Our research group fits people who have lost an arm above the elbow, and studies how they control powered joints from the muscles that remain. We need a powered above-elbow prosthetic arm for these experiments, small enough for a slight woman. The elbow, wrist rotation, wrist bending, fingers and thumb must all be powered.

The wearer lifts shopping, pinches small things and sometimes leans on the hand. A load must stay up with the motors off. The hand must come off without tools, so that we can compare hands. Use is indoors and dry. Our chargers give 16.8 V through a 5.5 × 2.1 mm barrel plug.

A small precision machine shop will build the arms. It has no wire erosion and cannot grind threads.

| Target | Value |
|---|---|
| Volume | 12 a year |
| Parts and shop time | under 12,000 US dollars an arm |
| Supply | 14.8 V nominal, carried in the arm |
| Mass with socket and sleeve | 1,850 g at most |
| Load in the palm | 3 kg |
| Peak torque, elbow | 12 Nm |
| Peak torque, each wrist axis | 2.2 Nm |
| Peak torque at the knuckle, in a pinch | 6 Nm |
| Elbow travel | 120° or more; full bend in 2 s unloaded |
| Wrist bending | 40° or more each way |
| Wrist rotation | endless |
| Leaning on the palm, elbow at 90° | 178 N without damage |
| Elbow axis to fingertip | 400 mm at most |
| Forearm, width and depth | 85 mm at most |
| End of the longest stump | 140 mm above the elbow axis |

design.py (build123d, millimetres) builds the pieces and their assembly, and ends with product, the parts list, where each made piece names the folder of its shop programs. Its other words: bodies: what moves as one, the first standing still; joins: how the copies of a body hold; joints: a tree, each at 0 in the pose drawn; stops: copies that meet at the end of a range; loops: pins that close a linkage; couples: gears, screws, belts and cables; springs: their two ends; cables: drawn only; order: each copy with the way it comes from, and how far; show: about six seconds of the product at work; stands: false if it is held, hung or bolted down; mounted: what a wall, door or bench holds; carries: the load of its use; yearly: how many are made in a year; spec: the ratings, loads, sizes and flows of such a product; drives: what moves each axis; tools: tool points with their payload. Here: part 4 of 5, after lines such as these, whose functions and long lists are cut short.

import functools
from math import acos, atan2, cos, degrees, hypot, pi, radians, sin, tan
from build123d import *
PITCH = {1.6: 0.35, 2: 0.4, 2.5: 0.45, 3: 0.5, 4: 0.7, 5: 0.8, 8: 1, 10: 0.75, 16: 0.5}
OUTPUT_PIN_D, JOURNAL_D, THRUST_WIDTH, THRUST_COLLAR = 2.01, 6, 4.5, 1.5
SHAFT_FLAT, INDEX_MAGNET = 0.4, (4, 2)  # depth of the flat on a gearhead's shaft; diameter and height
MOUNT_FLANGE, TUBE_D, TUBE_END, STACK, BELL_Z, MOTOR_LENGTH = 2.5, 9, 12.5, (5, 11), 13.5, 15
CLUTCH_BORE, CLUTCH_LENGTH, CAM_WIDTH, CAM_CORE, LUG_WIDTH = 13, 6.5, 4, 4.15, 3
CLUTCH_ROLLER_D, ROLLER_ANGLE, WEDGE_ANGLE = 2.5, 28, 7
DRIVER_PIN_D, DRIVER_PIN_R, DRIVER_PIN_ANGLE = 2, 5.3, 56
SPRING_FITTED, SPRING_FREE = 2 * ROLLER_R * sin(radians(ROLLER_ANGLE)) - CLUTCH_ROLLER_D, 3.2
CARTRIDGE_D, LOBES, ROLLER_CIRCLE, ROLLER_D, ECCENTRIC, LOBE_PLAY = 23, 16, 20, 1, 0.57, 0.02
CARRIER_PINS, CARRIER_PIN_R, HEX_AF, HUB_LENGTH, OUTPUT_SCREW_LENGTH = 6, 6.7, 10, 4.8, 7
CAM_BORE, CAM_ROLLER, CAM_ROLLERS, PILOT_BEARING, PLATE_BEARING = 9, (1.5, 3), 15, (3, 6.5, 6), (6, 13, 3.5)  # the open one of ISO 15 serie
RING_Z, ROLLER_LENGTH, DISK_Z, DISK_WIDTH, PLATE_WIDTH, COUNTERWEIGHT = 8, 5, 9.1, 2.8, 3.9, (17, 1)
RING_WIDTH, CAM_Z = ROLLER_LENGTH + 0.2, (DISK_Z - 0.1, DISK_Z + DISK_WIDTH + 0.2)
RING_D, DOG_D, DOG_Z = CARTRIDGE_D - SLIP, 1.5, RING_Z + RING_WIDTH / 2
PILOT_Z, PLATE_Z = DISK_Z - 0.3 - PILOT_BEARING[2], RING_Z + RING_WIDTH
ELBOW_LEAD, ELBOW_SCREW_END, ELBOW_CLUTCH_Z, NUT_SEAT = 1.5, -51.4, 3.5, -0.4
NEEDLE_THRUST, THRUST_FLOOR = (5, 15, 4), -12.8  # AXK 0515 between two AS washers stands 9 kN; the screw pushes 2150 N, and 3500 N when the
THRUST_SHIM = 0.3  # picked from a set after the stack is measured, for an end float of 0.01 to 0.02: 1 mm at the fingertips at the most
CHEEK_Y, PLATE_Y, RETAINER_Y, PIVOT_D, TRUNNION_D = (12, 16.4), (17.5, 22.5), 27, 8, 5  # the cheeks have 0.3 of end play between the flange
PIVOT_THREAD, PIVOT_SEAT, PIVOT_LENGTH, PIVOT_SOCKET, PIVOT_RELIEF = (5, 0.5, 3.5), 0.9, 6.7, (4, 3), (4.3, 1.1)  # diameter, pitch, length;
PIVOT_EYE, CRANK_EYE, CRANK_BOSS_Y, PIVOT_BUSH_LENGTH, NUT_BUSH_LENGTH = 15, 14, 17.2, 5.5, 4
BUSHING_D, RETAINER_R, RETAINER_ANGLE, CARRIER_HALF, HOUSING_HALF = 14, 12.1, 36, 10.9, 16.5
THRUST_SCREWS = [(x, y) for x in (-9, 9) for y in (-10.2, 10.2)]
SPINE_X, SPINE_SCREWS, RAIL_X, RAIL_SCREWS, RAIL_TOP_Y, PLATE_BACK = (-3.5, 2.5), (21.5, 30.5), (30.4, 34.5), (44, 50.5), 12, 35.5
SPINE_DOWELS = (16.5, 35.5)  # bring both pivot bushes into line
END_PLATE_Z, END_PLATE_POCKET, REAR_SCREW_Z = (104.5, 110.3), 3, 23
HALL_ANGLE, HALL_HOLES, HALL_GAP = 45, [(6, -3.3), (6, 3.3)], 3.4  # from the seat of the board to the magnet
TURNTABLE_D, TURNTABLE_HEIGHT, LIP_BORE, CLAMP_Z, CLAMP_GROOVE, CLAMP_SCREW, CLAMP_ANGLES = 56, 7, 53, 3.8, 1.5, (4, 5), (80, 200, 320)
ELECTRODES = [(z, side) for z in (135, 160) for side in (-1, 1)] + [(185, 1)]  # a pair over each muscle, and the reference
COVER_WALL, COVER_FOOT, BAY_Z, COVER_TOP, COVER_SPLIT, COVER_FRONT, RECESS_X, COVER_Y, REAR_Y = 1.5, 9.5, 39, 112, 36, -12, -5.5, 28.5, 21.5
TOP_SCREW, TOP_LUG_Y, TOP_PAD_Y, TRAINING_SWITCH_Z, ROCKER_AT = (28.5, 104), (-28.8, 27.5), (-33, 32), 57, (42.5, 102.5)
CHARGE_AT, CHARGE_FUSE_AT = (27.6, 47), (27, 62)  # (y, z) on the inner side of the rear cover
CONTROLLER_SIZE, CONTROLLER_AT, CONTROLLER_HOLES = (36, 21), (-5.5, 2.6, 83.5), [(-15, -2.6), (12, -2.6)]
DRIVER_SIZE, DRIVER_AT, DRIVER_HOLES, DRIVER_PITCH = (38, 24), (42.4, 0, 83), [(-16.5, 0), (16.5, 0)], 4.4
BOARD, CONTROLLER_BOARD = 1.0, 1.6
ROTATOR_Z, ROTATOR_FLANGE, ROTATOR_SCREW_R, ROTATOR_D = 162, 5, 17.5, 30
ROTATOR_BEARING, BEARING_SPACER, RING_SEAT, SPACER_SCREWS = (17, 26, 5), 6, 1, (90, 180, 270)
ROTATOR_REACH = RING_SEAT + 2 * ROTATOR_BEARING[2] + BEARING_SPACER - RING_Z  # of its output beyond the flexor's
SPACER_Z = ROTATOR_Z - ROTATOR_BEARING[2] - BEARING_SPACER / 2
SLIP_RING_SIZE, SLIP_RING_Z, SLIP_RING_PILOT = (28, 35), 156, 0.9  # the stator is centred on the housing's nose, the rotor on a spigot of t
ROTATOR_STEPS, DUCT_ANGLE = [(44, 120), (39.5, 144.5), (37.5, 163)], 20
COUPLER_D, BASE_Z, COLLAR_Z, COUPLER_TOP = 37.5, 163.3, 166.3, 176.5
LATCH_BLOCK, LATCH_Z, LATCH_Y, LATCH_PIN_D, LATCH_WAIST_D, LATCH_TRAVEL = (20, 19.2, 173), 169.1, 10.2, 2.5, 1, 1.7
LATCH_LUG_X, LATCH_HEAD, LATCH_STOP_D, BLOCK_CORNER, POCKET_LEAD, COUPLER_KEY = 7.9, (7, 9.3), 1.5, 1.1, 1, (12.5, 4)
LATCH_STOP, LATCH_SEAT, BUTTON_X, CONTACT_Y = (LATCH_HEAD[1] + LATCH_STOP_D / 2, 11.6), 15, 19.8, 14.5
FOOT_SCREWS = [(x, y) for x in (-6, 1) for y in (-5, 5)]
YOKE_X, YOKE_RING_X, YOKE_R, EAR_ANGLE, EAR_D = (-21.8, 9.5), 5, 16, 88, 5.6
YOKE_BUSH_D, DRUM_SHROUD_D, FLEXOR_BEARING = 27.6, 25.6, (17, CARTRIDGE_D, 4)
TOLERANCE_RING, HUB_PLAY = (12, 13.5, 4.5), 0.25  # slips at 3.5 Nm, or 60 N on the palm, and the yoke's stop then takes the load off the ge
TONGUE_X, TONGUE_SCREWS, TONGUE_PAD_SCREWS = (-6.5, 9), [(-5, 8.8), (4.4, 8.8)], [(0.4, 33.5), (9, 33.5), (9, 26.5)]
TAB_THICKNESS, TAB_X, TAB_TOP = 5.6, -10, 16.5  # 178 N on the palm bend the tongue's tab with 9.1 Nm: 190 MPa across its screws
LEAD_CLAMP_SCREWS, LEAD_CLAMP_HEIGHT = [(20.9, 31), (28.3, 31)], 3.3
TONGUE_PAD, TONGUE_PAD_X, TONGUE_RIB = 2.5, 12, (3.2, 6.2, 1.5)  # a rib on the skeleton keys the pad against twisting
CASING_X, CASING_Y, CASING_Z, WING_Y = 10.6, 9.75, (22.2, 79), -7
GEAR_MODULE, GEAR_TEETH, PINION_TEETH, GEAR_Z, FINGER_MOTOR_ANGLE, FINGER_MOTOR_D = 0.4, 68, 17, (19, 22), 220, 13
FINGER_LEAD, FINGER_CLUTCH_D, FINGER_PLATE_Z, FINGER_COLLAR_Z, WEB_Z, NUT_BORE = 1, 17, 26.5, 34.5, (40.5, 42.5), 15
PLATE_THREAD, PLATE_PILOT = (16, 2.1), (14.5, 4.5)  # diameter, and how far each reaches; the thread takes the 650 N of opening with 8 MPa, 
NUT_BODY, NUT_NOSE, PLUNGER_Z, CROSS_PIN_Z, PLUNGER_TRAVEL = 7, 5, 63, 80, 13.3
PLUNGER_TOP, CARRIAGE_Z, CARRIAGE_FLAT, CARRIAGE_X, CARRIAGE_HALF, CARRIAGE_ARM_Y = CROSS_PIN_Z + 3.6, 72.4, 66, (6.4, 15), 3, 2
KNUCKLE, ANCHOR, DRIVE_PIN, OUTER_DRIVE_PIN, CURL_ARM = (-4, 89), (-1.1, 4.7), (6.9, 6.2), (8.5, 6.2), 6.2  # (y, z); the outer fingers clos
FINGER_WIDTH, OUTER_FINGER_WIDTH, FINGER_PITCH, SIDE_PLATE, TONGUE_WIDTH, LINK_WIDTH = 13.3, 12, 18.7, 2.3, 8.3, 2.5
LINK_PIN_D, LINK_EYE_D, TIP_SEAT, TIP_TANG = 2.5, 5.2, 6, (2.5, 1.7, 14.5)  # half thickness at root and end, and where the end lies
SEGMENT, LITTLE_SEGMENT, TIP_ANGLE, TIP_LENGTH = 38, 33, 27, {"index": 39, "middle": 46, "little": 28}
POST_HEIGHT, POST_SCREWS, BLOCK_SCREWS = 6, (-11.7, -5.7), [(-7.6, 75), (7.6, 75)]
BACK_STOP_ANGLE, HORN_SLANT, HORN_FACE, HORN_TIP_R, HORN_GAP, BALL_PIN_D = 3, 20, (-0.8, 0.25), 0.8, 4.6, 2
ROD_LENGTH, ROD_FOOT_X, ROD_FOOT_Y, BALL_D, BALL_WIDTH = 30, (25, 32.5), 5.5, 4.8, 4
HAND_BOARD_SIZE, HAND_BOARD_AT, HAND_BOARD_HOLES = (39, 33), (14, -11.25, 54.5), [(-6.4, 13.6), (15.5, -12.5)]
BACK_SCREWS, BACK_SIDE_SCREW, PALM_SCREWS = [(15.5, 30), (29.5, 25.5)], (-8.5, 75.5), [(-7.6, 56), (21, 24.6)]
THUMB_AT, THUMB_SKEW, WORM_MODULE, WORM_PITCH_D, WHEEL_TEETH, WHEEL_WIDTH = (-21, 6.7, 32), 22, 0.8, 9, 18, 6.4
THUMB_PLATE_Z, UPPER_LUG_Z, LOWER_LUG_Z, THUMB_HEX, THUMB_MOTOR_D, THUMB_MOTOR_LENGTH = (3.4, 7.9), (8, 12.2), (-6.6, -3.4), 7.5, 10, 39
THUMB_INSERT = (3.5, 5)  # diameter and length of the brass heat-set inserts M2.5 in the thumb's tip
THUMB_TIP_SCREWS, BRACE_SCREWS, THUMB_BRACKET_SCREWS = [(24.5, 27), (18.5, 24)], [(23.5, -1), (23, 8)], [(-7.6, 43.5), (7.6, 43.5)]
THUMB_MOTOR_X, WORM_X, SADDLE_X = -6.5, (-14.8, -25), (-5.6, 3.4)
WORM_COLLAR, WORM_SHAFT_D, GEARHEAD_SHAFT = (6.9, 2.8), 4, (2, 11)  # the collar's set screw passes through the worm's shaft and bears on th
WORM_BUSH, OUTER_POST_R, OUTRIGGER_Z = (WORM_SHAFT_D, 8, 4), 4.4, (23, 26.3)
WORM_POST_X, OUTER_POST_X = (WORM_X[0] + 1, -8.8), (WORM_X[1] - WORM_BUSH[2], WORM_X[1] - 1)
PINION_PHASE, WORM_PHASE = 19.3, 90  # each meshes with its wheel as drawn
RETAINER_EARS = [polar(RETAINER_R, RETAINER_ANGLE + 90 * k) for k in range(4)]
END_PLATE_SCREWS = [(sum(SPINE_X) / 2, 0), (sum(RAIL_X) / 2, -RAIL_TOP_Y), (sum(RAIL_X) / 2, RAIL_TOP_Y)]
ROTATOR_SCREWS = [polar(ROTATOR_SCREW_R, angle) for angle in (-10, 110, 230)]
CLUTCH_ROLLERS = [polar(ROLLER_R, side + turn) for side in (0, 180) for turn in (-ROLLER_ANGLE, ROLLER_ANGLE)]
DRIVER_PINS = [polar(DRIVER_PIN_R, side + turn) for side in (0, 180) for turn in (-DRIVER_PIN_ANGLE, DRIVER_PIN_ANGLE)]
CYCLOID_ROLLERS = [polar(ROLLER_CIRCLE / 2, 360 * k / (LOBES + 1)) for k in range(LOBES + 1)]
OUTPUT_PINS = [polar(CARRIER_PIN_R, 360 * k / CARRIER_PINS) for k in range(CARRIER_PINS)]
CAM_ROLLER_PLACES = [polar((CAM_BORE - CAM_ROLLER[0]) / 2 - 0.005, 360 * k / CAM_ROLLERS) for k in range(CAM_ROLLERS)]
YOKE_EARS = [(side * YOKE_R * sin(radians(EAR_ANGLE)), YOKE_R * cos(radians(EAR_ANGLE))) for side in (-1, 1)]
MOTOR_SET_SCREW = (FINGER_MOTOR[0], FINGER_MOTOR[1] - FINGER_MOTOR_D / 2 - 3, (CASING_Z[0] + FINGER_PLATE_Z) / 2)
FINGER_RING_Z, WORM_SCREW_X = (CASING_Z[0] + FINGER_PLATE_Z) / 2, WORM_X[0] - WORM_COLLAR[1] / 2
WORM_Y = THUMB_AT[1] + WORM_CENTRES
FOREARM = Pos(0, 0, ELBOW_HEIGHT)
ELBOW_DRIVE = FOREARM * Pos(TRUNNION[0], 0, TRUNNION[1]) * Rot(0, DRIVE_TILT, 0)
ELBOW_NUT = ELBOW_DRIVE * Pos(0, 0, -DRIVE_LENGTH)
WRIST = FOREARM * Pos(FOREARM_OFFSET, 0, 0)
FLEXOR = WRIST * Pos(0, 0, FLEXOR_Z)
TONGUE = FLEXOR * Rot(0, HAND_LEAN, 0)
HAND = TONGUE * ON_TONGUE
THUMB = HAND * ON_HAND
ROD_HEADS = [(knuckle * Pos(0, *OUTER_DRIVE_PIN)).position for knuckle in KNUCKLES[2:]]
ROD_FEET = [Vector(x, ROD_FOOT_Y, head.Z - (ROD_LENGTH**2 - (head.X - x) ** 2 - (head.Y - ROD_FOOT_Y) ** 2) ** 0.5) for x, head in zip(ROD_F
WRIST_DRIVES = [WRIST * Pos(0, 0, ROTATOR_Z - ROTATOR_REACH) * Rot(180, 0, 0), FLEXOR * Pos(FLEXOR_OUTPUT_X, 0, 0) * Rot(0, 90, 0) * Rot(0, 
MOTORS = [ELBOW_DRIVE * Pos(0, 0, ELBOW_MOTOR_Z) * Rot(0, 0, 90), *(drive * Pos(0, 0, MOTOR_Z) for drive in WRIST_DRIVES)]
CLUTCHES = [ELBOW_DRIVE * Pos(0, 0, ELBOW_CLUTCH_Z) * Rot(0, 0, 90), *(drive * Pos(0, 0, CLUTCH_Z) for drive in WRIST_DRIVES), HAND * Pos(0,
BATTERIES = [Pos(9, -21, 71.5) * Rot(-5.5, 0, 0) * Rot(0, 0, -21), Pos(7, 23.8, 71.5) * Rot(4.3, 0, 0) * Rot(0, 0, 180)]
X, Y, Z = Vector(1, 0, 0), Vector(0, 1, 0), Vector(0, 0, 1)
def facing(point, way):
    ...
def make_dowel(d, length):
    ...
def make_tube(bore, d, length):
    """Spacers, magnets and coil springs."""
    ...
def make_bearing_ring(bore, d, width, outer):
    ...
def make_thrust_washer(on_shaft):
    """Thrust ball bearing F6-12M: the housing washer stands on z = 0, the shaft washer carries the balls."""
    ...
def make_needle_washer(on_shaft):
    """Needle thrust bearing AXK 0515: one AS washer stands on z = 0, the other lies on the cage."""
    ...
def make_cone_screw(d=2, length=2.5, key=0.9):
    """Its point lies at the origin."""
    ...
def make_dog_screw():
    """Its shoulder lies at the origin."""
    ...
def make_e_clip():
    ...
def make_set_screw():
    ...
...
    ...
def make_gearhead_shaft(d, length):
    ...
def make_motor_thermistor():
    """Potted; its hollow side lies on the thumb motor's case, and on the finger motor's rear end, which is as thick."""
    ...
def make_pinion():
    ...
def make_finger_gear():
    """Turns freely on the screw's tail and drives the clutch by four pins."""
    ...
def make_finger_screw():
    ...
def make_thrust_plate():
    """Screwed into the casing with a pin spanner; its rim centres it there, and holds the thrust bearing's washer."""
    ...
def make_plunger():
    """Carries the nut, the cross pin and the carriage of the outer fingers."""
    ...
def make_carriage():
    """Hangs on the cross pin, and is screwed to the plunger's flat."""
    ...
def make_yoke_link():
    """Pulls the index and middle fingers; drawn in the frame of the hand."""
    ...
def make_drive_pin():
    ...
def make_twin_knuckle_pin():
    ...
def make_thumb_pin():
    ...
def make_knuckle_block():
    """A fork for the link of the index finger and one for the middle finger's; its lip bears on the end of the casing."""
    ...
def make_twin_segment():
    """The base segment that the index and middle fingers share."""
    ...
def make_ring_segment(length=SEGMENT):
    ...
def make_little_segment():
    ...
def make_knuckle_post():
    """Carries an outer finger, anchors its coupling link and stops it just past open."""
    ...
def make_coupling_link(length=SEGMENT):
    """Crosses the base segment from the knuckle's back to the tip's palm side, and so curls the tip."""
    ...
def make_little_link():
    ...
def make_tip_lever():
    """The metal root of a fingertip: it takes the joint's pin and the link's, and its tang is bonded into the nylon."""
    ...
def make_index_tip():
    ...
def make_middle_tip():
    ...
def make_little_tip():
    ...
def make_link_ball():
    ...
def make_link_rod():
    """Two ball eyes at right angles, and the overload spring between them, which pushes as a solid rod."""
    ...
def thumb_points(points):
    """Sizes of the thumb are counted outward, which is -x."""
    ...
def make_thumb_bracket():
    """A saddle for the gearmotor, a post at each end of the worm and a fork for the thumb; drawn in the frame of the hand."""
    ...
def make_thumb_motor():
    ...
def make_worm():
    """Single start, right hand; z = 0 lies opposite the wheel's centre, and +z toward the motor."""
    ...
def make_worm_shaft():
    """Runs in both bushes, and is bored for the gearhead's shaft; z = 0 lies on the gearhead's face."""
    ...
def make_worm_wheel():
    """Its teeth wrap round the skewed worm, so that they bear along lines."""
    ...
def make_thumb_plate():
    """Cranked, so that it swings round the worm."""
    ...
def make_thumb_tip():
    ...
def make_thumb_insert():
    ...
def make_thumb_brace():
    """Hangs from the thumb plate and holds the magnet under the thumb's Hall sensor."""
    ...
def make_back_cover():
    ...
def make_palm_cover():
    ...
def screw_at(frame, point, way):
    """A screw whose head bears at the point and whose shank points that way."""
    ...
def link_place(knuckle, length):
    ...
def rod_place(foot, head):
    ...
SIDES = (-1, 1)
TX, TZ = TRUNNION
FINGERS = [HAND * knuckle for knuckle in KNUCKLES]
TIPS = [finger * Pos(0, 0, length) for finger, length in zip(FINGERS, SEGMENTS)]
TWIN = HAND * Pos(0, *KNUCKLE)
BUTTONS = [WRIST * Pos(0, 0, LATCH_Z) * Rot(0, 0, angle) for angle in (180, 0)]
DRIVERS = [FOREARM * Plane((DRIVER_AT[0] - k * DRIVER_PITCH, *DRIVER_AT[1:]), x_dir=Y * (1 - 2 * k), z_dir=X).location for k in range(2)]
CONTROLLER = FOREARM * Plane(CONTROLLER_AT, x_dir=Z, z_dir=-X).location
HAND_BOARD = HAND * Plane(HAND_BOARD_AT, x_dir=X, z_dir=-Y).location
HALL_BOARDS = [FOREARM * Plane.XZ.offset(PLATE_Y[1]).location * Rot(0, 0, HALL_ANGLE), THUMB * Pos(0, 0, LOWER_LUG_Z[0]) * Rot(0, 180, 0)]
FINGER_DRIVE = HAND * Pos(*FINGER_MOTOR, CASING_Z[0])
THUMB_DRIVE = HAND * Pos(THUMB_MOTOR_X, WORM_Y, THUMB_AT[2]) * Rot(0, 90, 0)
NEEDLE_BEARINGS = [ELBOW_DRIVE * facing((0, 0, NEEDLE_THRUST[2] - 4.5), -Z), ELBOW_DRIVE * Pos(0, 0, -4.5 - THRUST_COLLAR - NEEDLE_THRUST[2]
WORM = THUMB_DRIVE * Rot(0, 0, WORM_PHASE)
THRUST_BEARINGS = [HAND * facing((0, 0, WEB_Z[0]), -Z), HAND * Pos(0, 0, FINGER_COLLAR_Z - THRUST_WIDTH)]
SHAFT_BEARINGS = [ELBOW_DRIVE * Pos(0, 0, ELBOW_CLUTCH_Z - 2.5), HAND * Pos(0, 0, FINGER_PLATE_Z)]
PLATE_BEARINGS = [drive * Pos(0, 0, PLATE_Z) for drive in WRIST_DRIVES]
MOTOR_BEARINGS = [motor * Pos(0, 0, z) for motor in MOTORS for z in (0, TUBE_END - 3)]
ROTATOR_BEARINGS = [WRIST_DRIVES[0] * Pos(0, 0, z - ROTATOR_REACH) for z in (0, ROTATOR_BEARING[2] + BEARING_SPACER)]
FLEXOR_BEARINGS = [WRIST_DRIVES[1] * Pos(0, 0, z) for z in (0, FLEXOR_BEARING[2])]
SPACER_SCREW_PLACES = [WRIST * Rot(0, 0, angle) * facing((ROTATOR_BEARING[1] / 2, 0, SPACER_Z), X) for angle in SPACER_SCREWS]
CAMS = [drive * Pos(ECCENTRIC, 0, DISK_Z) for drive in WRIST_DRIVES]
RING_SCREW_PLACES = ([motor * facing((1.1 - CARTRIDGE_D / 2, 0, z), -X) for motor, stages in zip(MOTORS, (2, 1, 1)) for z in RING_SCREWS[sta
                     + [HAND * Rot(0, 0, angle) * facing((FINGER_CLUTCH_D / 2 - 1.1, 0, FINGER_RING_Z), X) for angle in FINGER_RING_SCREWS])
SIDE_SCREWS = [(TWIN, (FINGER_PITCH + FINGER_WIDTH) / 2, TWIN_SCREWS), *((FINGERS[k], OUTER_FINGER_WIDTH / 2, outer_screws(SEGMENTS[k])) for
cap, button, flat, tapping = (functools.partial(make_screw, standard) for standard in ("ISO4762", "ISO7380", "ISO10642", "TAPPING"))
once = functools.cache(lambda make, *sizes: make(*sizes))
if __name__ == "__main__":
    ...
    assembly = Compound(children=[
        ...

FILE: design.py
        FOREARM * make_spine(),  # Spine-1
        *[FOREARM * Pos(0, side * sum(PLATE_Y) / 2, 0) * once(make_side_plate) for side in SIDES],  # Side plate
        *[screw_at(FOREARM, (sum(SPINE_X) / 2, side * PLATE_Y[1], z), -side * Y) * button(3, 10) for side in SIDES for z in SPINE_SCREWS],  # Spine screw
        *[FOREARM * facing((sum(SPINE_X) / 2, side * (PLATE_Y[0] - 4), z), side * Y) * make_dowel(2.5, 8) for side in SIDES for z in SPINE_DOWELS],  # Spine dowel
        *[FOREARM * facing((0, side * PLATE_Y[0], 0), side * Y) * make_flanged_bush(PIVOT_D, PIVOT_EYE, PIVOT_BUSH_LENGTH) for side in SIDES],  # Pivot bush
        *[FOREARM * facing((TX, side * PLATE_Y[0], TZ), side * Y) * once(make_rubber_bushing) for side in SIDES],  # Rubber bushing
        *[FOREARM * facing((TX, side * PLATE_Y[0], TZ), side * Y) * once(make_stop_ring) for side in SIDES],  # Stop ring
        FOREARM * Plane((TX, -PLATE_Y[1], TZ), x_dir=X, z_dir=-Y).location * make_bushing_retainer(),  # Outer retainer-1
        FOREARM * Plane((TX, PLATE_Y[1], TZ), x_dir=X, z_dir=Y).location * make_bushing_retainer(-1),  # Inner retainer-1
        *[screw_at(FOREARM, (TX + x, side * (PLATE_Y[1] + 2.5), TZ + z), -side * Y) * button(3, 6) for side in SIDES for x, z in RETAINER_EARS[1::2]],  # Retainer screw
        *[screw_at(FOREARM, (TX + x, side * COVER_Y, TZ + z), -side * Y) * button(3, 10) for side in SIDES for x, z in RETAINER_EARS[::2]],  # Cover screw
        *[FOREARM * Pos(sum(RAIL_X) / 2, 0, 0) * Rot(0, 0, angle) * once(make_rear_rail) for angle in (180, 0)],  # Rear rail
        *[screw_at(FOREARM, (RAIL_X[1], side * sum(PLATE_Y) / 2, z), -X) * button(2.5, 10) for side in SIDES for z in RAIL_SCREWS],  # Rail screw
        WRIST * make_end_plate(),  # End plate-1
        *[screw_at(FOREARM, (*p, END_PLATE_Z[1]), -Z) * flat(2.5, 10) for p in END_PLATE_SCREWS[1:]],  # End plate screw
        screw_at(FOREARM, (*END_PLATE_SCREWS[0], END_PLATE_Z[1] - END_PLATE_POCKET), -Z) * flat(2.5, 8),  # Spine end screw-1
        *[board * once(make_hall_board) for board in HALL_BOARDS],  # Hall board
        *[screw_at(board, (*p, BOARD), -Z) * cap(1.6, 4) for board in HALL_BOARDS for p in HALL_HOLES],  # Hall screw
        CONTROLLER * make_arm_controller(),  # Arm controller-1
        *[screw_at(board, (*p, top), -Z) * cap(2, 5) for board, screws, top in ((CONTROLLER, CONTROLLER_HOLES, CONTROLLER_BOARD), (HAND_BOARD, HAND_BOARD_HOLES, BOARD)) for p in screws],  # Board screw
        FOREARM * make_front_cover(),  # Front cover-1
        *[FOREARM * place * once(make_battery) for place in BATTERIES],  # Battery
        FOREARM * Plane((COVER_FRONT, 1.5, TRAINING_SWITCH_Z), x_dir=Y, z_dir=-X).location * make_training_switch(),  # Training switch-1
        FOREARM * make_rear_cover(),  # Rear cover-1
        *[board * once(make_motor_driver) for board in DRIVERS],  # Motor driver
        *[DRIVERS[1] * Pos(*p, BOARD) * make_tube(2.4, 4, DRIVER_PITCH - BOARD) for p in DRIVER_HOLES],  # Board spacer
        *[screw_at(DRIVERS[1], (*p, 0), Z) * tapping(2.2, 9.5) for p in DRIVER_HOLES],  # Driver screw
        FOREARM * Plane((ROCKER_AT[0], REAR_Y, ROCKER_AT[1]), x_dir=-X, z_dir=Y).location * make_rocker_switch(),  # Main switch-1

        FOREARM * facing((COVER_SPLIT + COVER_WALL, *CHARGE_AT), X) * make_charging_socket(),  # Charging socket-1
        FOREARM * facing((COVER_SPLIT, *CHARGE_AT), -X) * make_tube(8, 9.6, 2),  # Charging nut-1
        FOREARM * Plane((COVER_SPLIT, *CHARGE_FUSE_AT), x_dir=Y, z_dir=-X).location * make_charging_fuse(),  # Charging fuse-1
        *[screw_at(FOREARM, (TOP_SCREW[0], y, TOP_SCREW[1]), way) * tapping(2.9, 13) for y, way in zip(TOP_PAD_Y, (Y, -Y))],  # Top screw
        *[screw_at(FOREARM, (40, side * sum(PLATE_Y) / 2, REAR_SCREW_Z), -X) * button(2.5, 8) for side in SIDES],  # Rear screw

        ELBOW_DRIVE * make_transmission_housing(),  # Transmission housing-1
        *[ELBOW_DRIVE * facing((0, side * 11, 0), side * Y) * make_dowel(TRUNNION_D, 14) for side in SIDES],  # Trunnion
        ELBOW_DRIVE * make_thrust_housing(),  # Thrust housing-1
        *[screw_at(ELBOW_DRIVE, (*p, -7.5), Z) * flat(3, 8) for p in THRUST_SCREWS],  # Thrust screw
        ELBOW_DRIVE * make_elbow_screw(),  # Elbow screw-1
        ELBOW_NUT * facing((0, 0, NUT_SEAT), -Z) * once(make_roller_nut),  # Elbow nut-1
        ELBOW_NUT * make_nut_carrier(),  # Nut carrier-1
        *[ELBOW_NUT * facing((0, side * CARRIER_HALF, 0), -side * Y) * make_flanged_bush(PIVOT_D, PIVOT_EYE, NUT_BUSH_LENGTH) for side in SIDES],  # Nut bush
        NEEDLE_BEARINGS[1] * Pos(0, 0, -THRUST_SHIM) * make_tube(NEEDLE_THRUST[0] + 0.5, NEEDLE_THRUST[1], THRUST_SHIM),  # Thrust shim-1
        *[place * make_needle_washer(False) for place in NEEDLE_BEARINGS],  # Thrust washer
        *[place * make_needle_washer(True) for place in NEEDLE_BEARINGS],  # Thrust needles
        *[place * make_thrust_washer(False) for place in THRUST_BEARINGS],  # Thrust race
        *[place * make_thrust_washer(True) for place in THRUST_BEARINGS],  # Thrust balls
        *[place * make_bearing_ring(4, 7, 2.5, True) for place in SHAFT_BEARINGS],  # Shaft bearing outer
        *[place * make_bearing_ring(4, 7, 2.5, False) for place in SHAFT_BEARINGS],  # Shaft bearing inner

        *[motor * once(make_motor_mount) for motor in MOTORS],  # Motor mount
        *[motor * once(make_stator) for motor in MOTORS],  # Stator
        *[motor * once(make_magnet_ring) for motor in MOTORS],  # Magnet ring
        *[motor * once(make_rotor_bell) for motor in MOTORS],  # Rotor bell
        *[motor * Pos(0, 0, MOTOR_LENGTH - 19.5) * make_dowel(3, 20) for motor in MOTORS],  # Motor shaft
        *[place * make_bearing_ring(3, 7, 3, True) for place in MOTOR_BEARINGS],  # Motor bearing outer
        *[place * make_bearing_ring(3, 7, 3, False) for place in MOTOR_BEARINGS],  # Motor bearing inner
        MOTORS[0] * make_ring_gear(2),  # Elbow ring gear-1
        MOTORS[0] * make_planet_carrier(2),  # Elbow planet carrier-1
        MOTORS[0] * once(make_sun_gear),  # Elbow sun gear-1
        *[motor * once(make_ring_gear, 1) for motor in MOTORS[1:]],  # Wrist ring gear
        *[motor * once(make_planet_carrier, 1) for motor in MOTORS[1:]],  # Wrist planet carrier
        *[motor * once(make_sun_gear) for motor in MOTORS[1:]],  # Wrist sun gear
        *[clutch * once(make_clutch_ring) for clutch in CLUTCHES[:3]],  # Clutch ring
        *[clutch * Pos(0, 0, CLUTCH_LENGTH - 2.1) * once(make_clutch_driver) for clutch in CLUTCHES[:3]],  # Clutch driver
        *[clutch * Pos(0, 0, 0.2) * once(make_clutch_cam) for clutch in CLUTCHES],  # Clutch cam
        *[clutch * Pos(*p, 0.2) * make_dowel(CLUTCH_ROLLER_D, CAM_WIDTH) for clutch in CLUTCHES for p in CLUTCH_ROLLERS],  # Clutch roller
        *[clutch * facing((x, -SPRING_FITTED / 2, 2.2), Y) * make_tube(1.2, 1.6, SPRING_FITTED) for clutch in CLUTCHES for x, _ in CLUTCH_ROLLERS[::2]],  # Clutch spring
        *[place * make_cone_screw() for place in RING_SCREW_PLACES],  # Ring screw

        *[place * make_bearing_ring(*ROTATOR_BEARING, True) for place in ROTATOR_BEARINGS],  # Rotator bearing outer
        *[place * make_bearing_ring(*ROTATOR_BEARING, False) for place in ROTATOR_BEARINGS],  # Rotator bearing inner
        *[place * make_bearing_ring(*FLEXOR_BEARING, True) for place in FLEXOR_BEARINGS],  # Output bearing outer
        *[place * make_bearing_ring(*FLEXOR_BEARING, False) for place in FLEXOR_BEARINGS],  # Output bearing inner
        WRIST_DRIVES[0] * make_long_carrier(),  # Long carrier-1
        WRIST_DRIVES[0] * Pos(0, 0, RING_Z - RING_SEAT) * make_ring_seat(),  # Ring seat-1
        WRIST * Pos(0, 0, SPACER_Z) * make_outer_spacer(),  # Outer spacer-1
        *[place * make_dog_screw() for place in SPACER_SCREW_PLACES],  # Spacer screw
        WRIST * Pos(0, 0, SPACER_Z - BEARING_SPACER / 2) * make_inner_spacer(),  # Inner spacer-1
        WRIST_DRIVES[1] * make_output_carrier(),  # Output carrier-1
        WRIST_DRIVES[1] * Pos(0, 0, -(HUB_LENGTH + TOLERANCE_RING[2]) / 2) * make_tolerance_ring(),  # Tolerance ring-1
        *[drive * Pos(*p, DISK_Z + DISK_WIDTH - 6) * make_dowel(OUTPUT_PIN_D, 6) for drive in WRIST_DRIVES for p in OUTPUT_PINS],  # Output pin
        *[drive * Pos(0, 0, PILOT_Z) * make_tube(PILOT_BEARING[0] + 0.03, *PILOT_BEARING[1:]) for drive in WRIST_DRIVES],  # Pilot bearing
        *[drive * Pos(0, 0, RING_Z) * once(make_cycloid_ring) for drive in WRIST_DRIVES],  # Cycloid ring
        *[drive * facing((-CARTRIDGE_D / 2, 0, DOG_Z), -X) * make_dog_screw() for drive in WRIST_DRIVES],  # Dog screw
        *[drive * Pos(*p, RING_Z + 0.1) * make_dowel(ROLLER_D, ROLLER_LENGTH) for drive in WRIST_DRIVES for p in CYCLOID_ROLLERS],  # Cycloid roller
        *[cam * once(make_cycloid_disk) for cam in CAMS],  # Cycloid disk
        *[cam * Pos(*p, -0.1) * make_dowel(*CAM_ROLLER) for cam in CAMS for p in CAM_ROLLER_PLACES],  # Cam roller
        *[drive * once(make_eccentric_shaft) for drive in WRIST_DRIVES],  # Eccentric shaft
        *[drive * Pos(0, 0, CAM_Z[1]) * once(make_counterweight) for drive in WRIST_DRIVES],  # Counterweight
        *[drive * Pos(0, 0, PLATE_Z) * once(make_bearing_plate) for drive in WRIST_DRIVES],  # Bearing plate
        *[place * make_bearing_ring(*PLATE_BEARING, True) for place in PLATE_BEARINGS],  # Plate bearing outer
        *[place * make_bearing_ring(*PLATE_BEARING, False) for place in PLATE_BEARINGS],  # Plate bearing inner
        *[screw_at(drive, (0, 0, -HUB_LENGTH - reach), Z) * once(make_output_screw) for drive, reach in zip(WRIST_DRIVES, (ROTATOR_REACH, HUB_PLAY))],  # Output screw

        WRIST * make_rotator_housing(),  # Rotator housing-1
        *[screw_at(WRIST, (*p, END_PLATE_Z[1] + ROTATOR_FLANGE), -Z) * button(2.5, 10) for p in ROTATOR_SCREWS],  # Rotator screw
        WRIST * make_rotator_cover(),  # Rotator cover-1
        screw_at(WRIST, (0, ROTATOR_STEPS[0][0] / 2, END_PLATE_Z[1] + 2.5), -Y) * flat(2, 6),  # Rotator cover screw-1
        WRIST * Pos(0, 0, SLIP_RING_Z) * make_slip_ring_stator(),  # Slip ring stator-1
        WRIST * Pos(0, 0, SLIP_RING_Z + 1.7) * Rot(0, 0, DUCT_ANGLE) * make_index_switch(),  # Index switch-1
        WRIST * Pos(0, 0, BASE_Z) * make_slip_ring_rotor(),  # Slip ring rotor-1
        WRIST * make_coupler_base(),  # Coupler base-1
        WRIST * make_coupler_collar(),  # Coupler collar-1
        WRIST * Pos(0, 0, COLLAR_Z) * make_contact_block(True),  # Coupler socket-1
        WRIST * Pos(0, 0, COLLAR_Z) * make_contact_block(False),  # Coupler contact-1
        *[place * once(make_release_button) for place in BUTTONS],  # Release button
        *[place * facing((0, side * LATCH_Y, 0), X) * once(make_latch_pin) for place in BUTTONS for side in SIDES],  # Latch pin
        *[place * facing((LATCH_SEAT, side * LATCH_Y, 0), X) * make_tube(3, 3.6, BUTTON_X - LATCH_SEAT) for place in BUTTONS for side in SIDES],  # Latch spring
        *[place * Pos(LATCH_STOP[0], side * LATCH_STOP[1], COLLAR_Z + 0.1 - LATCH_Z) * make_dowel(LATCH_STOP_D, 10) for place in BUTTONS for side in SIDES],  # Latch stop

        FLEXOR * make_flexor_drum(),  # Flexor drum-1
        *[screw_at(WRIST, (*p, LATCH_BLOCK[2] + 0.2), Z) * flat(2.5, 6) for p in FOOT_SCREWS],  # Foot screw
        FLEXOR * make_flexor_hub(),  # Flexor hub-1
        FLEXOR * make_flexor_yoke(),  # Flexor yoke-1
        FLEXOR * facing((YOKE_RING_X + 0.5, 0, 0), X) * make_yoke_bush(),  # Yoke bush-1
        *[screw_at(FLEXOR, (YOKE_X[0] - 3, *ear), X) * cap(2.5, 8) for ear in YOKE_EARS],  # Yoke screw
        FLEXOR * make_motor_cap(),  # Motor cap-1
        *[screw_at(FLEXOR, (YOKE_X[1] + 2, *ear), -X) * cap(1.6, 6) for ear in YOKE_EARS],  # Cap screw
        TONGUE * make_tongue(),  # Tongue-1
        *[screw_at(TONGUE, (x, -YOKE_R - TAB_THICKNESS, z), Y) * flat(3, 10) for x, z in TONGUE_SCREWS],  # Tongue screw
        *[screw_at(HAND, (x, -CASING_Y - TONGUE_PAD, z), Y) * cap(3, 6) for x, z in TONGUE_PAD_SCREWS],  # Skeleton screw

        HAND * make_skeleton(),  # Skeleton-1
        FINGER_DRIVE * make_finger_motor(),  # Finger motor-1
        screw_at(HAND, MOTOR_SET_SCREW, Y) * make_set_screw(),  # Motor set screw-1
        FINGER_DRIVE * Rot(0, 0, PINION_PHASE) * make_gearhead_shaft(3, 3.6),  # Finger motor shaft-1
        FINGER_DRIVE * Pos(0, 0, -3.6) * Rot(0, 0, PINION_PHASE) * make_pinion(),  # Pinion-1
        HAND * Pos(0, 0, GEAR_Z[0]) * make_finger_gear(),  # Finger gear-1
        *[HAND * Pos(*p, GEAR_Z[0] + 0.1) * make_dowel(DRIVER_PIN_D, 6) for p in DRIVER_PINS],  # Gear pin
        HAND * Pos(0, 0, GEAR_Z[0] - 0.67) * make_e_clip(),  # Gear clip-1
        HAND * Pos(0, 0, CASING_Z[0]) * make_finger_clutch_ring(),  # Finger clutch ring-1
        HAND * Pos(0, 0, FINGER_PLATE_Z) * make_thrust_plate(),  # Thrust plate-1
        HAND * make_finger_screw(),  # Finger screw-1
        HAND * Pos(0, 0, PLUNGER_Z) * once(make_roller_nut),  # Finger nut-1
        HAND * make_plunger(),  # Plunger-1
        HAND * facing((-18, 0, CROSS_PIN_Z), X) * make_dowel(4, 36),  # Cross pin-1
        HAND * make_carriage(),  # Carriage-1
        screw_at(HAND, (CARRIAGE_X[1], 0, CARRIAGE_Z), -X) * cap(3, 12),  # Carriage screw-1
        HAND * make_yoke_link(),  # Yoke link-1
        TWIN * make_knuckle_block(),  # Knuckle block-1
        *[screw_at(HAND, (x, -CASING_Y - 3.25, z), Y) * flat(2.5, 6) for x, z in BLOCK_SCREWS],  # Block screw
        TWIN * make_twin_segment(),  # Twin segment-1
        TWIN * facing((-(FINGER_PITCH + FINGER_WIDTH) / 2 - 0.1, 0, 0), X) * make_twin_knuckle_pin(),  # Twin knuckle pin-1
        TWIN * facing((-18.4, *DRIVE_PIN), X) * make_drive_pin(),  # Drive pin-1
        *[finger * facing((-4, *ANCHOR), X) * make_dowel(LINK_PIN_D, 8) for finger in FINGERS],  # Anchor pin
        FINGERS[2] * make_ring_segment(),  # Ring segment-1
        FINGERS[3] * make_little_segment(),  # Little segment-1
        *[finger * once(make_knuckle_post) for finger in FINGERS[2:]],  # Knuckle post
        *[screw_at(HAND * foot, (0, -CASING_Y - foot.position.Y, z), Y) * flat(2.5, 6) for foot in post_feet()[:1] for z in POST_SCREWS],  # Ring post screw
        *[screw_at(HAND * foot, (0, -CASING_Y - foot.position.Y, z), Y) * flat(2.5, 8) for foot in post_feet()[1:] for z in POST_SCREWS],  # Little post screw
        *[finger * facing((-6, 0, 0), X) * make_dowel(4, 12) for finger in FINGERS[2:]],  # Knuckle pin
        *[finger * facing((-6, *OUTER_DRIVE_PIN), X) * make_dowel(BALL_PIN_D, 12) for finger in FINGERS[2:]],  # Ball pin
        *[tip * facing((-4, CURL_ARM, 0), X) * make_dowel(LINK_PIN_D, 8) for tip in TIPS],  # Link pin
        *[screw_at(frame, (side * (half - 1.4), *p), -side * X) * cap(1.6, 3) for frame, half, places in SIDE_SCREWS for side in SIDES for p in places],  # Side screw
        *[link_place(finger, SEGMENT) * once(make_coupling_link) for finger in FINGERS[:3]],  # Coupling link
        link_place(FINGERS[3], LITTLE_SEGMENT) * make_little_link(),  # Little link-1
        *[tip * once(make_tip_lever) for tip in TIPS],  # Tip lever
        *[tip * once(make_index_tip) for tip in (TIPS[0], TIPS[2])],  # Fingertip
        TIPS[1] * make_middle_tip(),  # Middle fingertip-1
        TIPS[3] * make_little_tip(),  # Little fingertip-1
        *[tip * facing((-6, 0, 0), X) * make_dowel(3, 12) for tip in TIPS],  # Tip pin
        *[rod_place(foot, head) * once(make_link_rod) for foot, head in zip(ROD_FEET, ROD_HEADS)],  # Link rod
        *[place * once(make_link_ball) for place in [HAND * facing(foot, Y) for foot in ROD_FEET] + [finger * facing((0, *OUTER_DRIVE_PIN), X) for finger in FINGERS[2:]]],  # Link ball
        *[screw_at(HAND, foot + Y * BALL_WIDTH / 2, -Y) * cap(2, 8) for foot in ROD_FEET],  # Ball screw

        HAND * make_thumb_bracket(),  # Thumb bracket-1
        *[screw_at(HAND, (x, CASING_Y + 3.25, z), -Y) * button(2.5, 6) for x, z in THUMB_BRACKET_SCREWS],  # Bracket screw
        THUMB_DRIVE * make_thumb_motor(),  # Thumb motor-1
        WORM * make_gearhead_shaft(*GEARHEAD_SHAFT),  # Thumb motor shaft-1
        screw_at(HAND, (sum(SADDLE_X) / 2, WORM_Y, THUMB_AT[2] + THUMB_MOTOR_D / 2 + 3), -Z) * make_set_screw(),  # Saddle screw-1
        *[place * Rot(0, 0, -90) * once(make_motor_thermistor) for place in (FINGER_DRIVE * Pos(0, 0, 39), THUMB_DRIVE * Pos(0, 0, 24))],  # Motor thermistor
        *[HAND * facing((x, WORM_Y, THUMB_AT[2]), toward) * make_flanged_bush(*WORM_BUSH) for x, toward in ((WORM_POST_X[0], X), (OUTER_POST_X[1], -X))],  # Worm bush
        WORM * make_worm_shaft(),  # Worm shaft-1
        WORM * Pos(0, 0, THUMB_AT[0] - THUMB_MOTOR_X) * make_worm(),  # Worm-1
        screw_at(WORM, (4 - SHAFT_FLAT, 0, WORM_SCREW_X - THUMB_MOTOR_X), -X) * make_set_screw(),  # Worm screw-1
        THUMB * make_worm_wheel(),  # Worm wheel-1
        THUMB * facing((0, 0, UPPER_LUG_Z[1]), -Z) * make_thumb_pin(),  # Thumb pin-1
        THUMB * make_thumb_plate(),  # Thumb plate-1
        THUMB * make_thumb_tip(),  # Thumb tip-1
        THUMB * make_thumb_brace(),  # Thumb brace-1
        *[screw_at(THUMB, (*p, THUMB_PLATE_Z[1]), -Z) * tapping(2.2, 9.5) for p in thumb_points(BRACE_SCREWS)],  # Thumb screw
        *[screw_at(THUMB, (*p, THUMB_PLATE_Z[1]), Z) * make_thumb_insert() for p in thumb_points(THUMB_TIP_SCREWS)],  # Thumb insert
        *[screw_at(THUMB, (*p, THUMB_PLATE_Z[0]), Z) * button(2.5, 10) for p in thumb_points(THUMB_TIP_SCREWS)],  # Thumb tip screw

        HAND_BOARD * make_hand_controller(),  # Hand controller-1
        HAND * make_lead_clamp(),  # Lead clamp-1

        *[screw_at(HAND, (x, -CASING_Y - LEAD_CLAMP_HEIGHT, z), Y) * cap(2, 6) for x, z in LEAD_CLAMP_SCREWS],  # Lead clamp screw
        HAND * make_back_cover(),  # Back cover-1
        HAND * make_palm_cover(),  # Palm cover-1
        *[screw_at(HAND, point, way) * cap(2, 6) for point, way in [*(((x, -CASING_Y - 3, z), Y) for x, z in BACK_SCREWS), ((-17, *BACK_SIDE_SCREW), X),
            ((PALM_SCREWS[0][0], CASING_Y + 3, PALM_SCREWS[0][1]), -Y), ((PALM_SCREWS[1][0], WING_Y + 3, PALM_SCREWS[1][1]), -Y)]],  # Shell screw
    ])


# ---------------------------------------------------------------- product


def n(piece, *numbers):
    """Names of copies: the first, or those given."""
    return [f"{piece}-{k}" for k in numbers or (1,)]


def each(piece, count, group=1):
    """The copies of a piece that belong to one of several equal groups."""
    return n(piece, *range((group - 1) * count + 1, group * count + 1))


def one(*pieces):
    return [f"{piece}-1" for piece in pieces]


def at(frame, *point):
    return [round(v, 4) for v in (frame * Pos(*(point or (0, 0, 0)))).position]


def way(frame, direction):
    return [round(v, 6) for v in (frame * Pos(direction)).position - frame.position]


def made(material, finish, **more):
    return {"material": material, "finish": finish, **more}


def bought(name, finish="steel", **more):
    return {"bought": name, "finish": finish, **more}


def thread(male, d, start, end):
    return {"male": male, "d": d, "pitch": PITCH[d], "from": [0, 0, start], "to": [0, 0, end]}


ALUMINIUM, TOOL_STEEL, ALLOY_STEEL, STAINLESS = "aluminium 7075-T6", "tool steel O1", "alloy steel 42CrMo4", "stainless steel 303"
BLACK, CLOTH = "#242426 plastic", "#17181c rubber"
SLEEVE, MOTOR, SLIP_RING = "neoprene shoulder sleeve with straps", "frameless exterior-rotor brushless motor 24 mm, 12N14P, 14.8 V 4.5 A, with Hall sensors and thermistor", "pancake slip ring, 4 ways, 5 A, bore 28"
ELBOW_GEAR, WRIST_GEAR = "planetary gearbox 23 mm, two stages, 13.8:1", "planetary gearbox 23 mm, one stage, 3.71:1"
ELBOW_SCREW, FINGER_SCREW = f"differential roller screw 5 x {ELBOW_LEAD}", "differential roller screw 5 x 1"
FINGER_GEARMOTOR, THUMB_GEARMOTOR = "brushless motor 13 mm, 14.8 V 12 W, with Hall sensors and planetary gearhead 4.1:1", "brushless motor 10 mm, 14.8 V 4 W, with Hall sensors and planetary gearhead 84:1"
BALL_LINK = "sprung double ball link 30 mm, stretches 14 mm between 12 and 46 N"

MADE = {
    **{name: made(ALUMINIUM, "aluminium") for name in (
        "Upper bracket", "Spine", "Side plate", "Rear rail", "End plate", "Transmission housing", "Nut carrier", "Motor mount", "Rotor bell", "Coupler base", "Coupler collar", "Release button",
        "Flexor drum", "Flexor hub", "Flexor yoke", "Tongue", "Skeleton", "Carriage", "Knuckle block", "Twin segment", "Ring segment", "Little segment", "Knuckle post", "Thumb bracket", "Thumb plate",
        "Outer spacer", "Inner spacer")},
    **{name: made(ALUMINIUM, "#1f1f21 anodised aluminium") for name in ("Outer retainer", "Inner retainer", "Tip lever")},
    **{name: made("aluminium 6061-T6", "#c2ab45 anodised aluminium") for name in ("Socket connector", "Turntable")},
    **{name: made(TOOL_STEEL, "steel") for name in ("Clutch ring", "Finger clutch ring", "Clutch cam", "Cycloid disk", "Eccentric shaft")}, "Cycloid ring": made("wear steel 450 HB", "steel"),
    **{name: made(ALLOY_STEEL, "steel") for name in ("Clutch driver", "Output carrier", "Long carrier", "Ring seat", "Bearing plate", "Thrust plate", "Pinion", "Finger gear", "Drive pin", "Thumb pin", "Stop ring",
                                                  "Elbow pivot", "Nut pivot", "Worm shaft", "Twin knuckle pin")},
    **{name: made(STAINLESS, "stainless steel") for name in ("Thrust housing", "Rotator housing", "Output screw", "Latch pin", "Plunger", "Yoke link")},
    **{name: made("stainless steel 304", "stainless steel") for name in ("Coupling link", "Little link")},
    "Worm": made("case-hardening steel 16MnCr5", "steel"), "Worm wheel": made("phosphor bronze", "bronze"),
    "Counterweight": made("brass C260", "brass"), **{name: made("acetal (POM)", BLACK) for name in ("Yoke bush", "Lead clamp")},
    **{name: made("spring steel", "steel") for name in ("Clutch spring", "Latch spring")},
    **{name: made("PA12", BLACK) for name in ("Front cover", "Rear cover", "Rotator cover", "Cable guard", "Motor cap", "Back cover", "Palm cover", "Fingertip", "Middle fingertip", "Little fingertip", "Thumb tip")},
    **{name: made("PA12", "#c4c6c9 plastic") for name in ("Magnet arm", "Thumb brace")},
    "Socket": made("PA12", "#cfa068 paint"),
    **{name: made("FR4", "green plastic") for name in ("Arm controller", "Motor driver", "Hand controller", "Hall board")},
}
STANDARD = {
    "ISO4762 M1.6x3": ["Side screw"], "ISO4762 M1.6x4": ["Hall screw"], "ISO4762 M1.6x6": ["Cap screw"], "ISO4762 M2x5": ["Board screw"], "ISO4762 M2x6": ["Shell screw", "Lead clamp screw"], "ISO4762 M2x8": ["Ball screw"],
    "ISO4762 M2x12": ["Magnet arm screw", "Guard screw"], "ISO4762 M2.5x8": ["Yoke screw"], "ISO4762 M3x6": ["Skeleton screw"], "ISO4762 M3x12": ["Connector screw", "Carriage screw"],
    "ISO7380 M2.5x4": ["Cheek screw"], "ISO7380 M2.5x6": ["Bracket screw"], "ISO7380 M2.5x8": ["Rear screw"], "ISO7380 M2.5x10": ["Rotator screw", "Rail screw", "Thumb tip screw"], "ISO7380 M3x6": ["Retainer screw"],
    "ISO7380 M3x10": ["Spine screw", "Cover screw"], "ISO10642 M2x6": ["Rotator cover screw"], "ISO10642 M2.5x6": ["Foot screw", "Block screw", "Ring post screw"],
    "ISO10642 M2.5x8": ["Little post screw", "Spine end screw"], "ISO10642 M2.5x10": ["End plate screw"], "ISO10642 M3x8": ["Thrust screw"], "ISO10642 M3x10": ["Tongue screw"],
    "ISO4026 M2x3": ["Saddle screw", "Motor set screw", "Worm screw"], "TAPPING 2.2x9.5": ["Driver screw", "Thumb screw"], "TAPPING 2.9x13": ["Top screw"], "DIN6799 3.2": ["Gear clip"],
    "BEARING 683": ["Motor bearing outer", "Motor bearing inner"], "JACK 5.5x2.1": ["Charging socket"],
}
DOWELS = {"Latch stop": (LATCH_STOP_D, 10), "Gear pin": (2, 6), "Ball pin": (BALL_PIN_D, 12), "Link pin": (LINK_PIN_D, 8), "Anchor pin": (LINK_PIN_D, 8), "Spine dowel": (2.5, 8), "Tip pin": (3, 12),
          "Motor shaft": (3, 20), "Knuckle pin": (4, 12), "Cross pin": (4, 36), "Trunnion": (TRUNNION_D, 14)}
STEEL = 0.00785 * pi / 4  # grams of a pin 1 across and 1 long
BOUGHT = {
    "Sleeve": bought(SLEEVE, CLOTH, material="fabric", grams=130),
    **{name: bought(SLEEVE, "#1e1f22 rubber", material="fabric", grams=3) for name in ("Strap junction", "Under strap", "Over strap", "Back strap", "Top strap", "Cuff tab", "Cuff patch", "Seam tape", "Front seam tape", "Chest strap")},
    **{name: bought(SLEEVE, "#1e1f22 rubber", material="fabric", grams=0.5) for name in ("Ring tab", "Hem")},
    **{name: bought(SLEEVE, "#3a3c3e rubber", material="fabric", grams=grams) for name, grams in (("Shoulder strap", 3), ("Strap fold", 3), ("Strap loop", 0.3))},
    "Strap ring": bought(SLEEVE, "#55585e plastic", material="acetal (POM)", grams=2),
    **{name: bought("vinyl tape", BLACK, material="PVC", grams=0.2) for name in ("Long tape", "Short tape")},
    "Electrode": bought("EMG dome electrode 10 mm", "stainless steel", grams=1.5),
    **{name: bought(f"hardened dowel pin ISO 8734 m6, {d} x {length}", grams=round(STEEL * d * d * length, 2)) for name, (d, length) in DOWELS.items()},
    "Output pin": bought(f"hardened gauge pin {OUTPUT_PIN_D} x 6", grams=0.15),
    "Ring screw": bought("set screw with cone point ISO 4027 M2 x 2.5", grams=0.04, threads=[thread(True, 2, 1, 2.5)]),
    "Clamp screw": bought("set screw with cone point ISO 4027 M4 x 5", grams=0.3, threads=[thread(True, CLAMP_SCREW[0], CLAMP_SCREW[0] / 2, CLAMP_SCREW[1])]),
    **{name: bought("set screw with dog point ISO 4028 M2.5 x 3", grams=0.07, threads=[thread(True, 2.5, 0, 2.3)]) for name in ("Dog screw", "Spacer screw", "Crank screw")},
    "Tolerance ring": bought("torque-limiting tolerance ring 12 x 13.5 x 4.5, slips at 3.5 Nm", "stainless steel", grams=0.4),
    **{name: bought(f"flanged steel-backed PTFE bush {PIVOT_D} x {PIVOT_D + 2} x {length}, 250 MPa", grams=grams) for name, length, grams in (("Pivot bush", PIVOT_BUSH_LENGTH, 2), ("Nut bush", NUT_BUSH_LENGTH, 1.6))},
    "Thrust shim": bought("precision shim ring 5.5 x 15, from a set of 0.05 to 0.55 in steps of 0.01", grams=0.4),
    "Thumb insert": bought(f"INSERT M2.5x{THUMB_INSERT[1]}", "brass"),
    "Worm bush": bought("flanged plain bush 4 x 6 x 4", "bronze", material="sintered bronze", grams=0.6),
    "Sensor magnet": bought("neodymium magnet 3 x 2, magnetised across its diameter", grams=0.1),
    "Index magnet": bought("neodymium magnet 4 x 2, magnetised along its axis", grams=0.2), "Index switch": bought("Hall switch DRV5033, 3.5 mT, on leads", BLACK, grams=0.1),
    "Electrode socket": bought("M8 panel socket with leads and plug, 5 ways, keyed", grams=6, threads=[thread(True, 8, -4.5, 0)]),
    "Charging nut": bought("ring nut M8 x 1", grams=0.3, threads=[thread(False, 8, 0, 2)]),
    "Charging fuse": bought("resettable fuse 1.1 A, sleeved", BLACK, grams=0.2),
    "Rubber bushing": bought("rubber-metal bush 5 x 14 x 9", "black rubber", grams=3),
    "Battery": bought("lithium polymer pack 2S 7.4 V 900 mAh with protection and balancing circuit", "#2f56a0 plastic", grams=45),
    "Training switch": bought("push button with lamp, momentary, 24 V 0.1 A", "#3c3e44 plastic", grams=4),
    "Main switch": bought("changeover rocker switch 15 x 10, 24 V 10 A", BLACK, grams=3),
    "Board spacer": bought("nylon spacer 2.4 x 4 x 3.4", "white plastic", material="PA6", grams=0.05),
    "Elbow screw": bought(ELBOW_SCREW, grams=10), "Elbow nut": bought(ELBOW_SCREW, grams=12, threads=[thread(True, 10, 0, NUT_NOSE)]),
    "Finger screw": bought(FINGER_SCREW, grams=8), "Finger nut": bought(FINGER_SCREW, grams=12, threads=[thread(True, 10, 0, NUT_NOSE)]),
    **{name: bought("thrust ball bearing F6-12M, 6 x 12 x 4.5", grams=1) for name in ("Thrust race", "Thrust balls")},
    **{name: bought("needle thrust bearing AXK 0515 with two washers AS 0515", grams=grams) for name, grams in (("Thrust washer", 1.2), ("Thrust needles", 2))},
    "Pilot bearing": bought("drawn cup needle bearing HK0306, 3 x 6.5 x 6", grams=0.7), "Cam roller": bought("hardened needle roller 1.5 x 3", grams=0.04),
    **{f"{name} bearing {ring}": bought(f"ball bearing {size}", grams=grams) for ring in ("outer", "inner")
       for name, size, grams in (("Shaft", "MR74ZZ 4 x 7 x 2.5", 0.14), ("Plate", "618/6 open 6 x 13 x 3.5", 1), ("Output", "6703-2RS 17 x 23 x 4", 2), ("Rotator", "6803-2RS 17 x 26 x 5", 3.8))},
    "Stator": bought(MOTOR, "copper", grams=11), "Magnet ring": bought(MOTOR, grams=7),
    "Elbow ring gear": bought(ELBOW_GEAR, grams=22), "Elbow planet carrier": bought(ELBOW_GEAR, grams=8), "Elbow sun gear": bought(ELBOW_GEAR, grams=0.6),
    "Wrist ring gear": bought(WRIST_GEAR, grams=12), "Wrist planet carrier": bought(WRIST_GEAR, grams=4), "Wrist sun gear": bought(WRIST_GEAR, grams=0.6),
    "Clutch roller": bought("hardened roller 2.5 x 4", grams=0.15), "Cycloid roller": bought(f"hardened gauge pin {ROLLER_D} x {ROLLER_LENGTH}", grams=0.03),
    "Slip ring stator": bought(SLIP_RING, BLACK, grams=4), "Slip ring rotor": bought(SLIP_RING, "gold", grams=2),
    **{name: bought("pin and socket connector, 4 ways, 5 A, 2.54 pitch", BLACK, grams=0.4) for name in ("Coupler socket", "Coupler contact")},
    "Finger motor": bought(FINGER_GEARMOTOR, grams=36), "Finger motor shaft": bought(FINGER_GEARMOTOR, grams=0.6),
    "Thumb motor": bought(THUMB_GEARMOTOR, grams=17), "Thumb motor shaft": bought(THUMB_GEARMOTOR, grams=0.4),
    "Motor thermistor": bought("potted thermistor 10 kOhm, 2.4 x 4 x 1.3, hollowed for a 10 mm round, on leads", BLACK, grams=0.03),
    "Link rod": bought(BALL_LINK, grams=3), "Link ball": bought(BALL_LINK, "brass", grams=0.3),
}
for piece, threads in (("Elbow pivot", [{**thread(True, PIVOT_THREAD[0], -PIVOT_THREAD[2], -PIVOT_RELIEF[1]), "pitch": PIVOT_THREAD[1]}]),
                       ("Upper bracket", [{"male": False, "d": PIVOT_THREAD[0], "pitch": PIVOT_THREAD[1], "from": [0, side * CHEEK_Y[0], 0], "to": [0, side * (CHEEK_Y[1] - PIVOT_SEAT), 0]} for side in SIDES]),
                       ("Thrust plate", [thread(True, PLATE_THREAD[0], 0, PLATE_THREAD[1])]), ("Skeleton", [thread(False, PLATE_THREAD[0], FINGER_PLATE_Z, FINGER_PLATE_Z + PLATE_THREAD[1] + 0.8)]),
                       ("Output screw", [thread(True, 5, -OUTPUT_SCREW_LENGTH, -1.6)]), ("Output carrier", [thread(False, 5, -HUB_LENGTH - HUB_PLAY, PILOT_Z)]),
                       ("Long carrier", [thread(False, 5, 0.3 - HUB_LENGTH - ROTATOR_REACH, PILOT_Z)])):
    MADE[piece]["threads"] = threads

# Wrist drives are numbered 1 and 2; their motors and clutches follow the elbow's, and so are 2 and 3
DRIVES = {1: ("rotator", "forearm", "wrist", "Rotator housing-1", "Coupler base-1"), 2: ("flexor", "wrist", "hand", "Flexor drum-1", "Flexor hub-1")}
SUNS, RING_GEARS, CARRIERS = (one(f"Elbow {part}") + n(f"Wrist {part}", 1, 2) for part in ("sun gear", "ring gear", "planet carrier"))
OUTPUT_CARRIERS, OUTPUT_BEARINGS = one("Long carrier", "Output carrier"), ("Rotator", "Output")
STRAPS = one("Shoulder strap", "Strap junction", "Under strap", "Over strap", "Back strap", "Top strap", "Cuff tab", "Cuff patch", "Seam tape", "Front seam tape", "Ring tab", "Hem", "Strap fold", "Chest strap")
STRAP_LOOPS = {"Strap loop-1": "Strap fold-1", "Strap loop-2": "Ring tab-1"}
FINGER_NAMES, TIP_COPIES = ("index", "middle", "ring", "little"), ["Fingertip-1", "Middle fingertip-1", "Fingertip-2", "Little fingertip-1"]
FINGER_BODIES, LINK_COPIES = ("twin", "twin", "ring", "little"), n("Coupling link", 1, 2, 3) + one("Little link")
SEGMENT_COPIES = one("Twin segment", "Twin segment", "Ring segment", "Little segment")


def motor_case(k):
    return n("Motor mount", k) + n("Stator", k) + each("Motor bearing outer", 2, k) + [RING_GEARS[k - 1]] + each("Ring screw", 3, k)


def rotor(k):
    return n("Magnet ring", k) + n("Rotor bell", k) + n("Motor shaft", k) + each("Motor bearing inner", 2, k) + [SUNS[k - 1]]


def clutch(k):
    return n("Clutch cam", k) + each("Clutch roller", 4, k) + each("Clutch spring", 2, k) + (n("Clutch driver", k) + [CARRIERS[k - 1]] if k < 4 else [])


def drive_case(k):
    return (motor_case(k + 1) + n("Clutch ring", k + 1) + n("Plate bearing outer", k) + n("Bearing plate", k) + n("Cycloid ring", k) + each("Cycloid roller", LOBES + 1, k)
            + n("Dog screw", k) + each(f"{OUTPUT_BEARINGS[k - 1]} bearing outer", 2))


def drive_output(k):
    return [OUTPUT_CARRIERS[k - 1]] + each("Output pin", CARRIER_PINS, k) + each(f"{OUTPUT_BEARINGS[k - 1]} bearing inner", 2) + n("Pilot bearing", k) + n("Output screw", k)


BODIES = {
    "upper arm": one("Upper bracket", "Turntable", "Socket connector", "Socket"),
    "forearm": one("Spine", "Outer retainer", "Inner retainer", "End plate", "Hall board", "Arm controller", "Front cover", "Training switch", "Rear cover", "Main switch", "Rotator housing",
                   "Rotator cover", "Rotator cover screw", "Slip ring stator", "Index switch", "Ring seat", "Outer spacer", "Spine end screw", "Charging socket", "Charging nut", "Charging fuse")
    + [copy for piece, count in (("Side plate", 2), ("Spine screw", 4), ("Pivot bush", 2), ("Rubber bushing", 2), ("Retainer screw", 4), ("Cover screw", 4), ("Rear rail", 2), ("Rail screw", 4),
                                 ("End plate screw", 2), ("Hall screw", 2), ("Board screw", 2), ("Battery", 2), ("Motor driver", 2), ("Board spacer", 2), ("Driver screw", 2), ("Top screw", 2),
                                 ("Rear screw", 2), ("Rotator screw", 3), ("Spacer screw", 3), ("Spine dowel", 4), ("Stop ring", 2)) for copy in each(piece, count)] + drive_case(1),
    "elbow drive": one("Transmission housing", "Thrust housing", "Thrust shim", "Shaft bearing outer", "Clutch ring") + each("Trunnion", 2) + each("Thrust screw", 4) + each("Thrust washer", 2) + motor_case(1),
    "elbow screw": one("Elbow screw", "Shaft bearing inner") + each("Thrust needles", 2) + clutch(1),
    "elbow rotor": rotor(1),
    "elbow nut": one("Elbow nut", "Nut carrier") + each("Nut bush", 2),
    "wrist": one("Slip ring rotor", "Coupler base", "Coupler collar", "Flexor drum", "Coupler socket", "Coupler contact", "Inner spacer", "Index magnet")
    + each("Latch stop", 4) + each("Latch spring", 4) + each("Foot screw", 4) + drive_output(1) + drive_case(2),
    **{f"button {k}": n("Release button", k) + each("Latch pin", 2, k) for k in (1, 2)},
    "hand": one("Flexor hub", "Tolerance ring", "Flexor yoke", "Yoke bush", "Motor cap", "Tongue", "Skeleton", "Finger motor", "Finger clutch ring", "Thrust plate", "Knuckle block", "Twin knuckle pin", "Thumb bracket",
                "Thumb motor", "Saddle screw", "Motor set screw", "Thumb pin", "Hand controller", "Lead clamp", "Back cover", "Palm cover")
    + [copy for piece in ("Yoke screw", "Cap screw", "Tongue screw", "Thrust race", "Block screw", "Knuckle post", "Ring post screw", "Little post screw", "Knuckle pin", "Bracket screw", "Worm bush", "Lead clamp screw", "Motor thermistor")
       for copy in each(piece, 2)] + each("Anchor pin", 4) + each("Skeleton screw", 3) + n("Shaft bearing outer", 2) + n("Hall board", 2) + n("Hall screw", 3, 4) + n("Board screw", 3, 4)
    + each("Shell screw", 5) + n("Ring screw", 10, 11) + drive_output(2),
    **{body: copies for k, (name, *_) in DRIVES.items() for body, copies in (
        (f"{name} eccentric", n("Eccentric shaft", k) + n("Counterweight", k) + n("Plate bearing inner", k) + clutch(k + 1)),
        (f"{name} disk", n("Cycloid disk", k) + each("Cam roller", CAM_ROLLERS, k)), (f"{name} rotor", rotor(k + 1)))},
    "finger pinion": one("Finger motor shaft", "Pinion"),
    "finger screw": one("Finger screw", "Finger gear", "Gear clip") + each("Gear pin", 4) + each("Thrust balls", 2) + n("Shaft bearing inner", 2) + clutch(4),
    "plunger": one("Finger nut", "Plunger", "Cross pin", "Carriage", "Carriage screw") + each("Link ball", 2) + each("Ball screw", 2) + n("Index magnet", 2),
    "yoke link": one("Yoke link"),
    "twin": one("Twin segment", "Drive pin") + n("Tip pin", 1, 2) + each("Side screw", 4),
    **{FINGER_NAMES[k]: [SEGMENT_COPIES[k]] + n("Tip pin", k + 1) + n("Ball pin", k - 1) + n("Link ball", k + 1) + each("Side screw", 2, k + 1) for k in (2, 3)},
    **{f"{FINGER_NAMES[k]} rod": n("Link rod", k - 1) for k in (2, 3)},
    **{f"{name} tip": [TIP_COPIES[k]] + n("Tip lever", k + 1) + n("Link pin", k + 1) for k, name in enumerate(FINGER_NAMES)},
    **{f"{name} link": [LINK_COPIES[k]] for k, name in enumerate(FINGER_NAMES)},
    "worm": one("Thumb motor shaft", "Worm", "Worm shaft", "Worm screw"),
    "thumb": one("Worm wheel", "Thumb plate", "Thumb tip", "Thumb brace") + each("Thumb screw", 2) + each("Thumb insert", 2) + each("Thumb tip screw", 2) + n("Sensor magnet", 2),
}


def joined(how, host, *guests):
    return [[guest, host, how] for group in guests for guest in ([group] if isinstance(group, str) else group)]


# Every screw in metal, and the noses of both roller nuts, go in with medium threadlocker
JOINS = [
    *joined("glue", "Socket-1", "Socket connector-1", each("Electrode", len(ELECTRODES)), "Long tape-1", "Short tape-1"), *joined("sew", "Sleeve-1", STRAPS),
    *([end, strap, "sew"] for end, strap in STRAP_LOOPS.items()),
    *joined("press", "Socket-1", "Sleeve-1"),  # the cuff is stretched over the socket and closed by its hook-and-loop tab
    *joined("press", "Upper bracket-1", each("Nut pivot", 2)), *joined("glue", "Magnet arm-1", "Sensor magnet-1"), *joined("glue", "Thumb brace-1", "Sensor magnet-2"),
    *(join for k in (1, 2) for join in joined("press", f"Side plate-{k}", n("Pivot bush", k), n("Rubber bushing", k), n("Stop ring", k))), *joined("press", "Spine-1", each("Spine dowel", 4)),
    *joined("glue", "Front cover-1", each("Battery", 2)),  # self-adhesive hook-and-loop pads, from which a worn-out pack is peeled
    *joined("snap", "Front cover-1", "Training switch-1"), *joined("snap", "Rear cover-1", "Main switch-1"), *joined("glue", "Rear cover-1", "Charging fuse-1"),
    *joined("press", "Transmission housing-1", each("Trunnion", 2), "Shaft bearing outer-1"),
    *joined("press", "Elbow screw-1", one("Clutch cam", "Shaft bearing inner")), *joined("press", "Nut carrier-1", each("Nut bush", 2)),
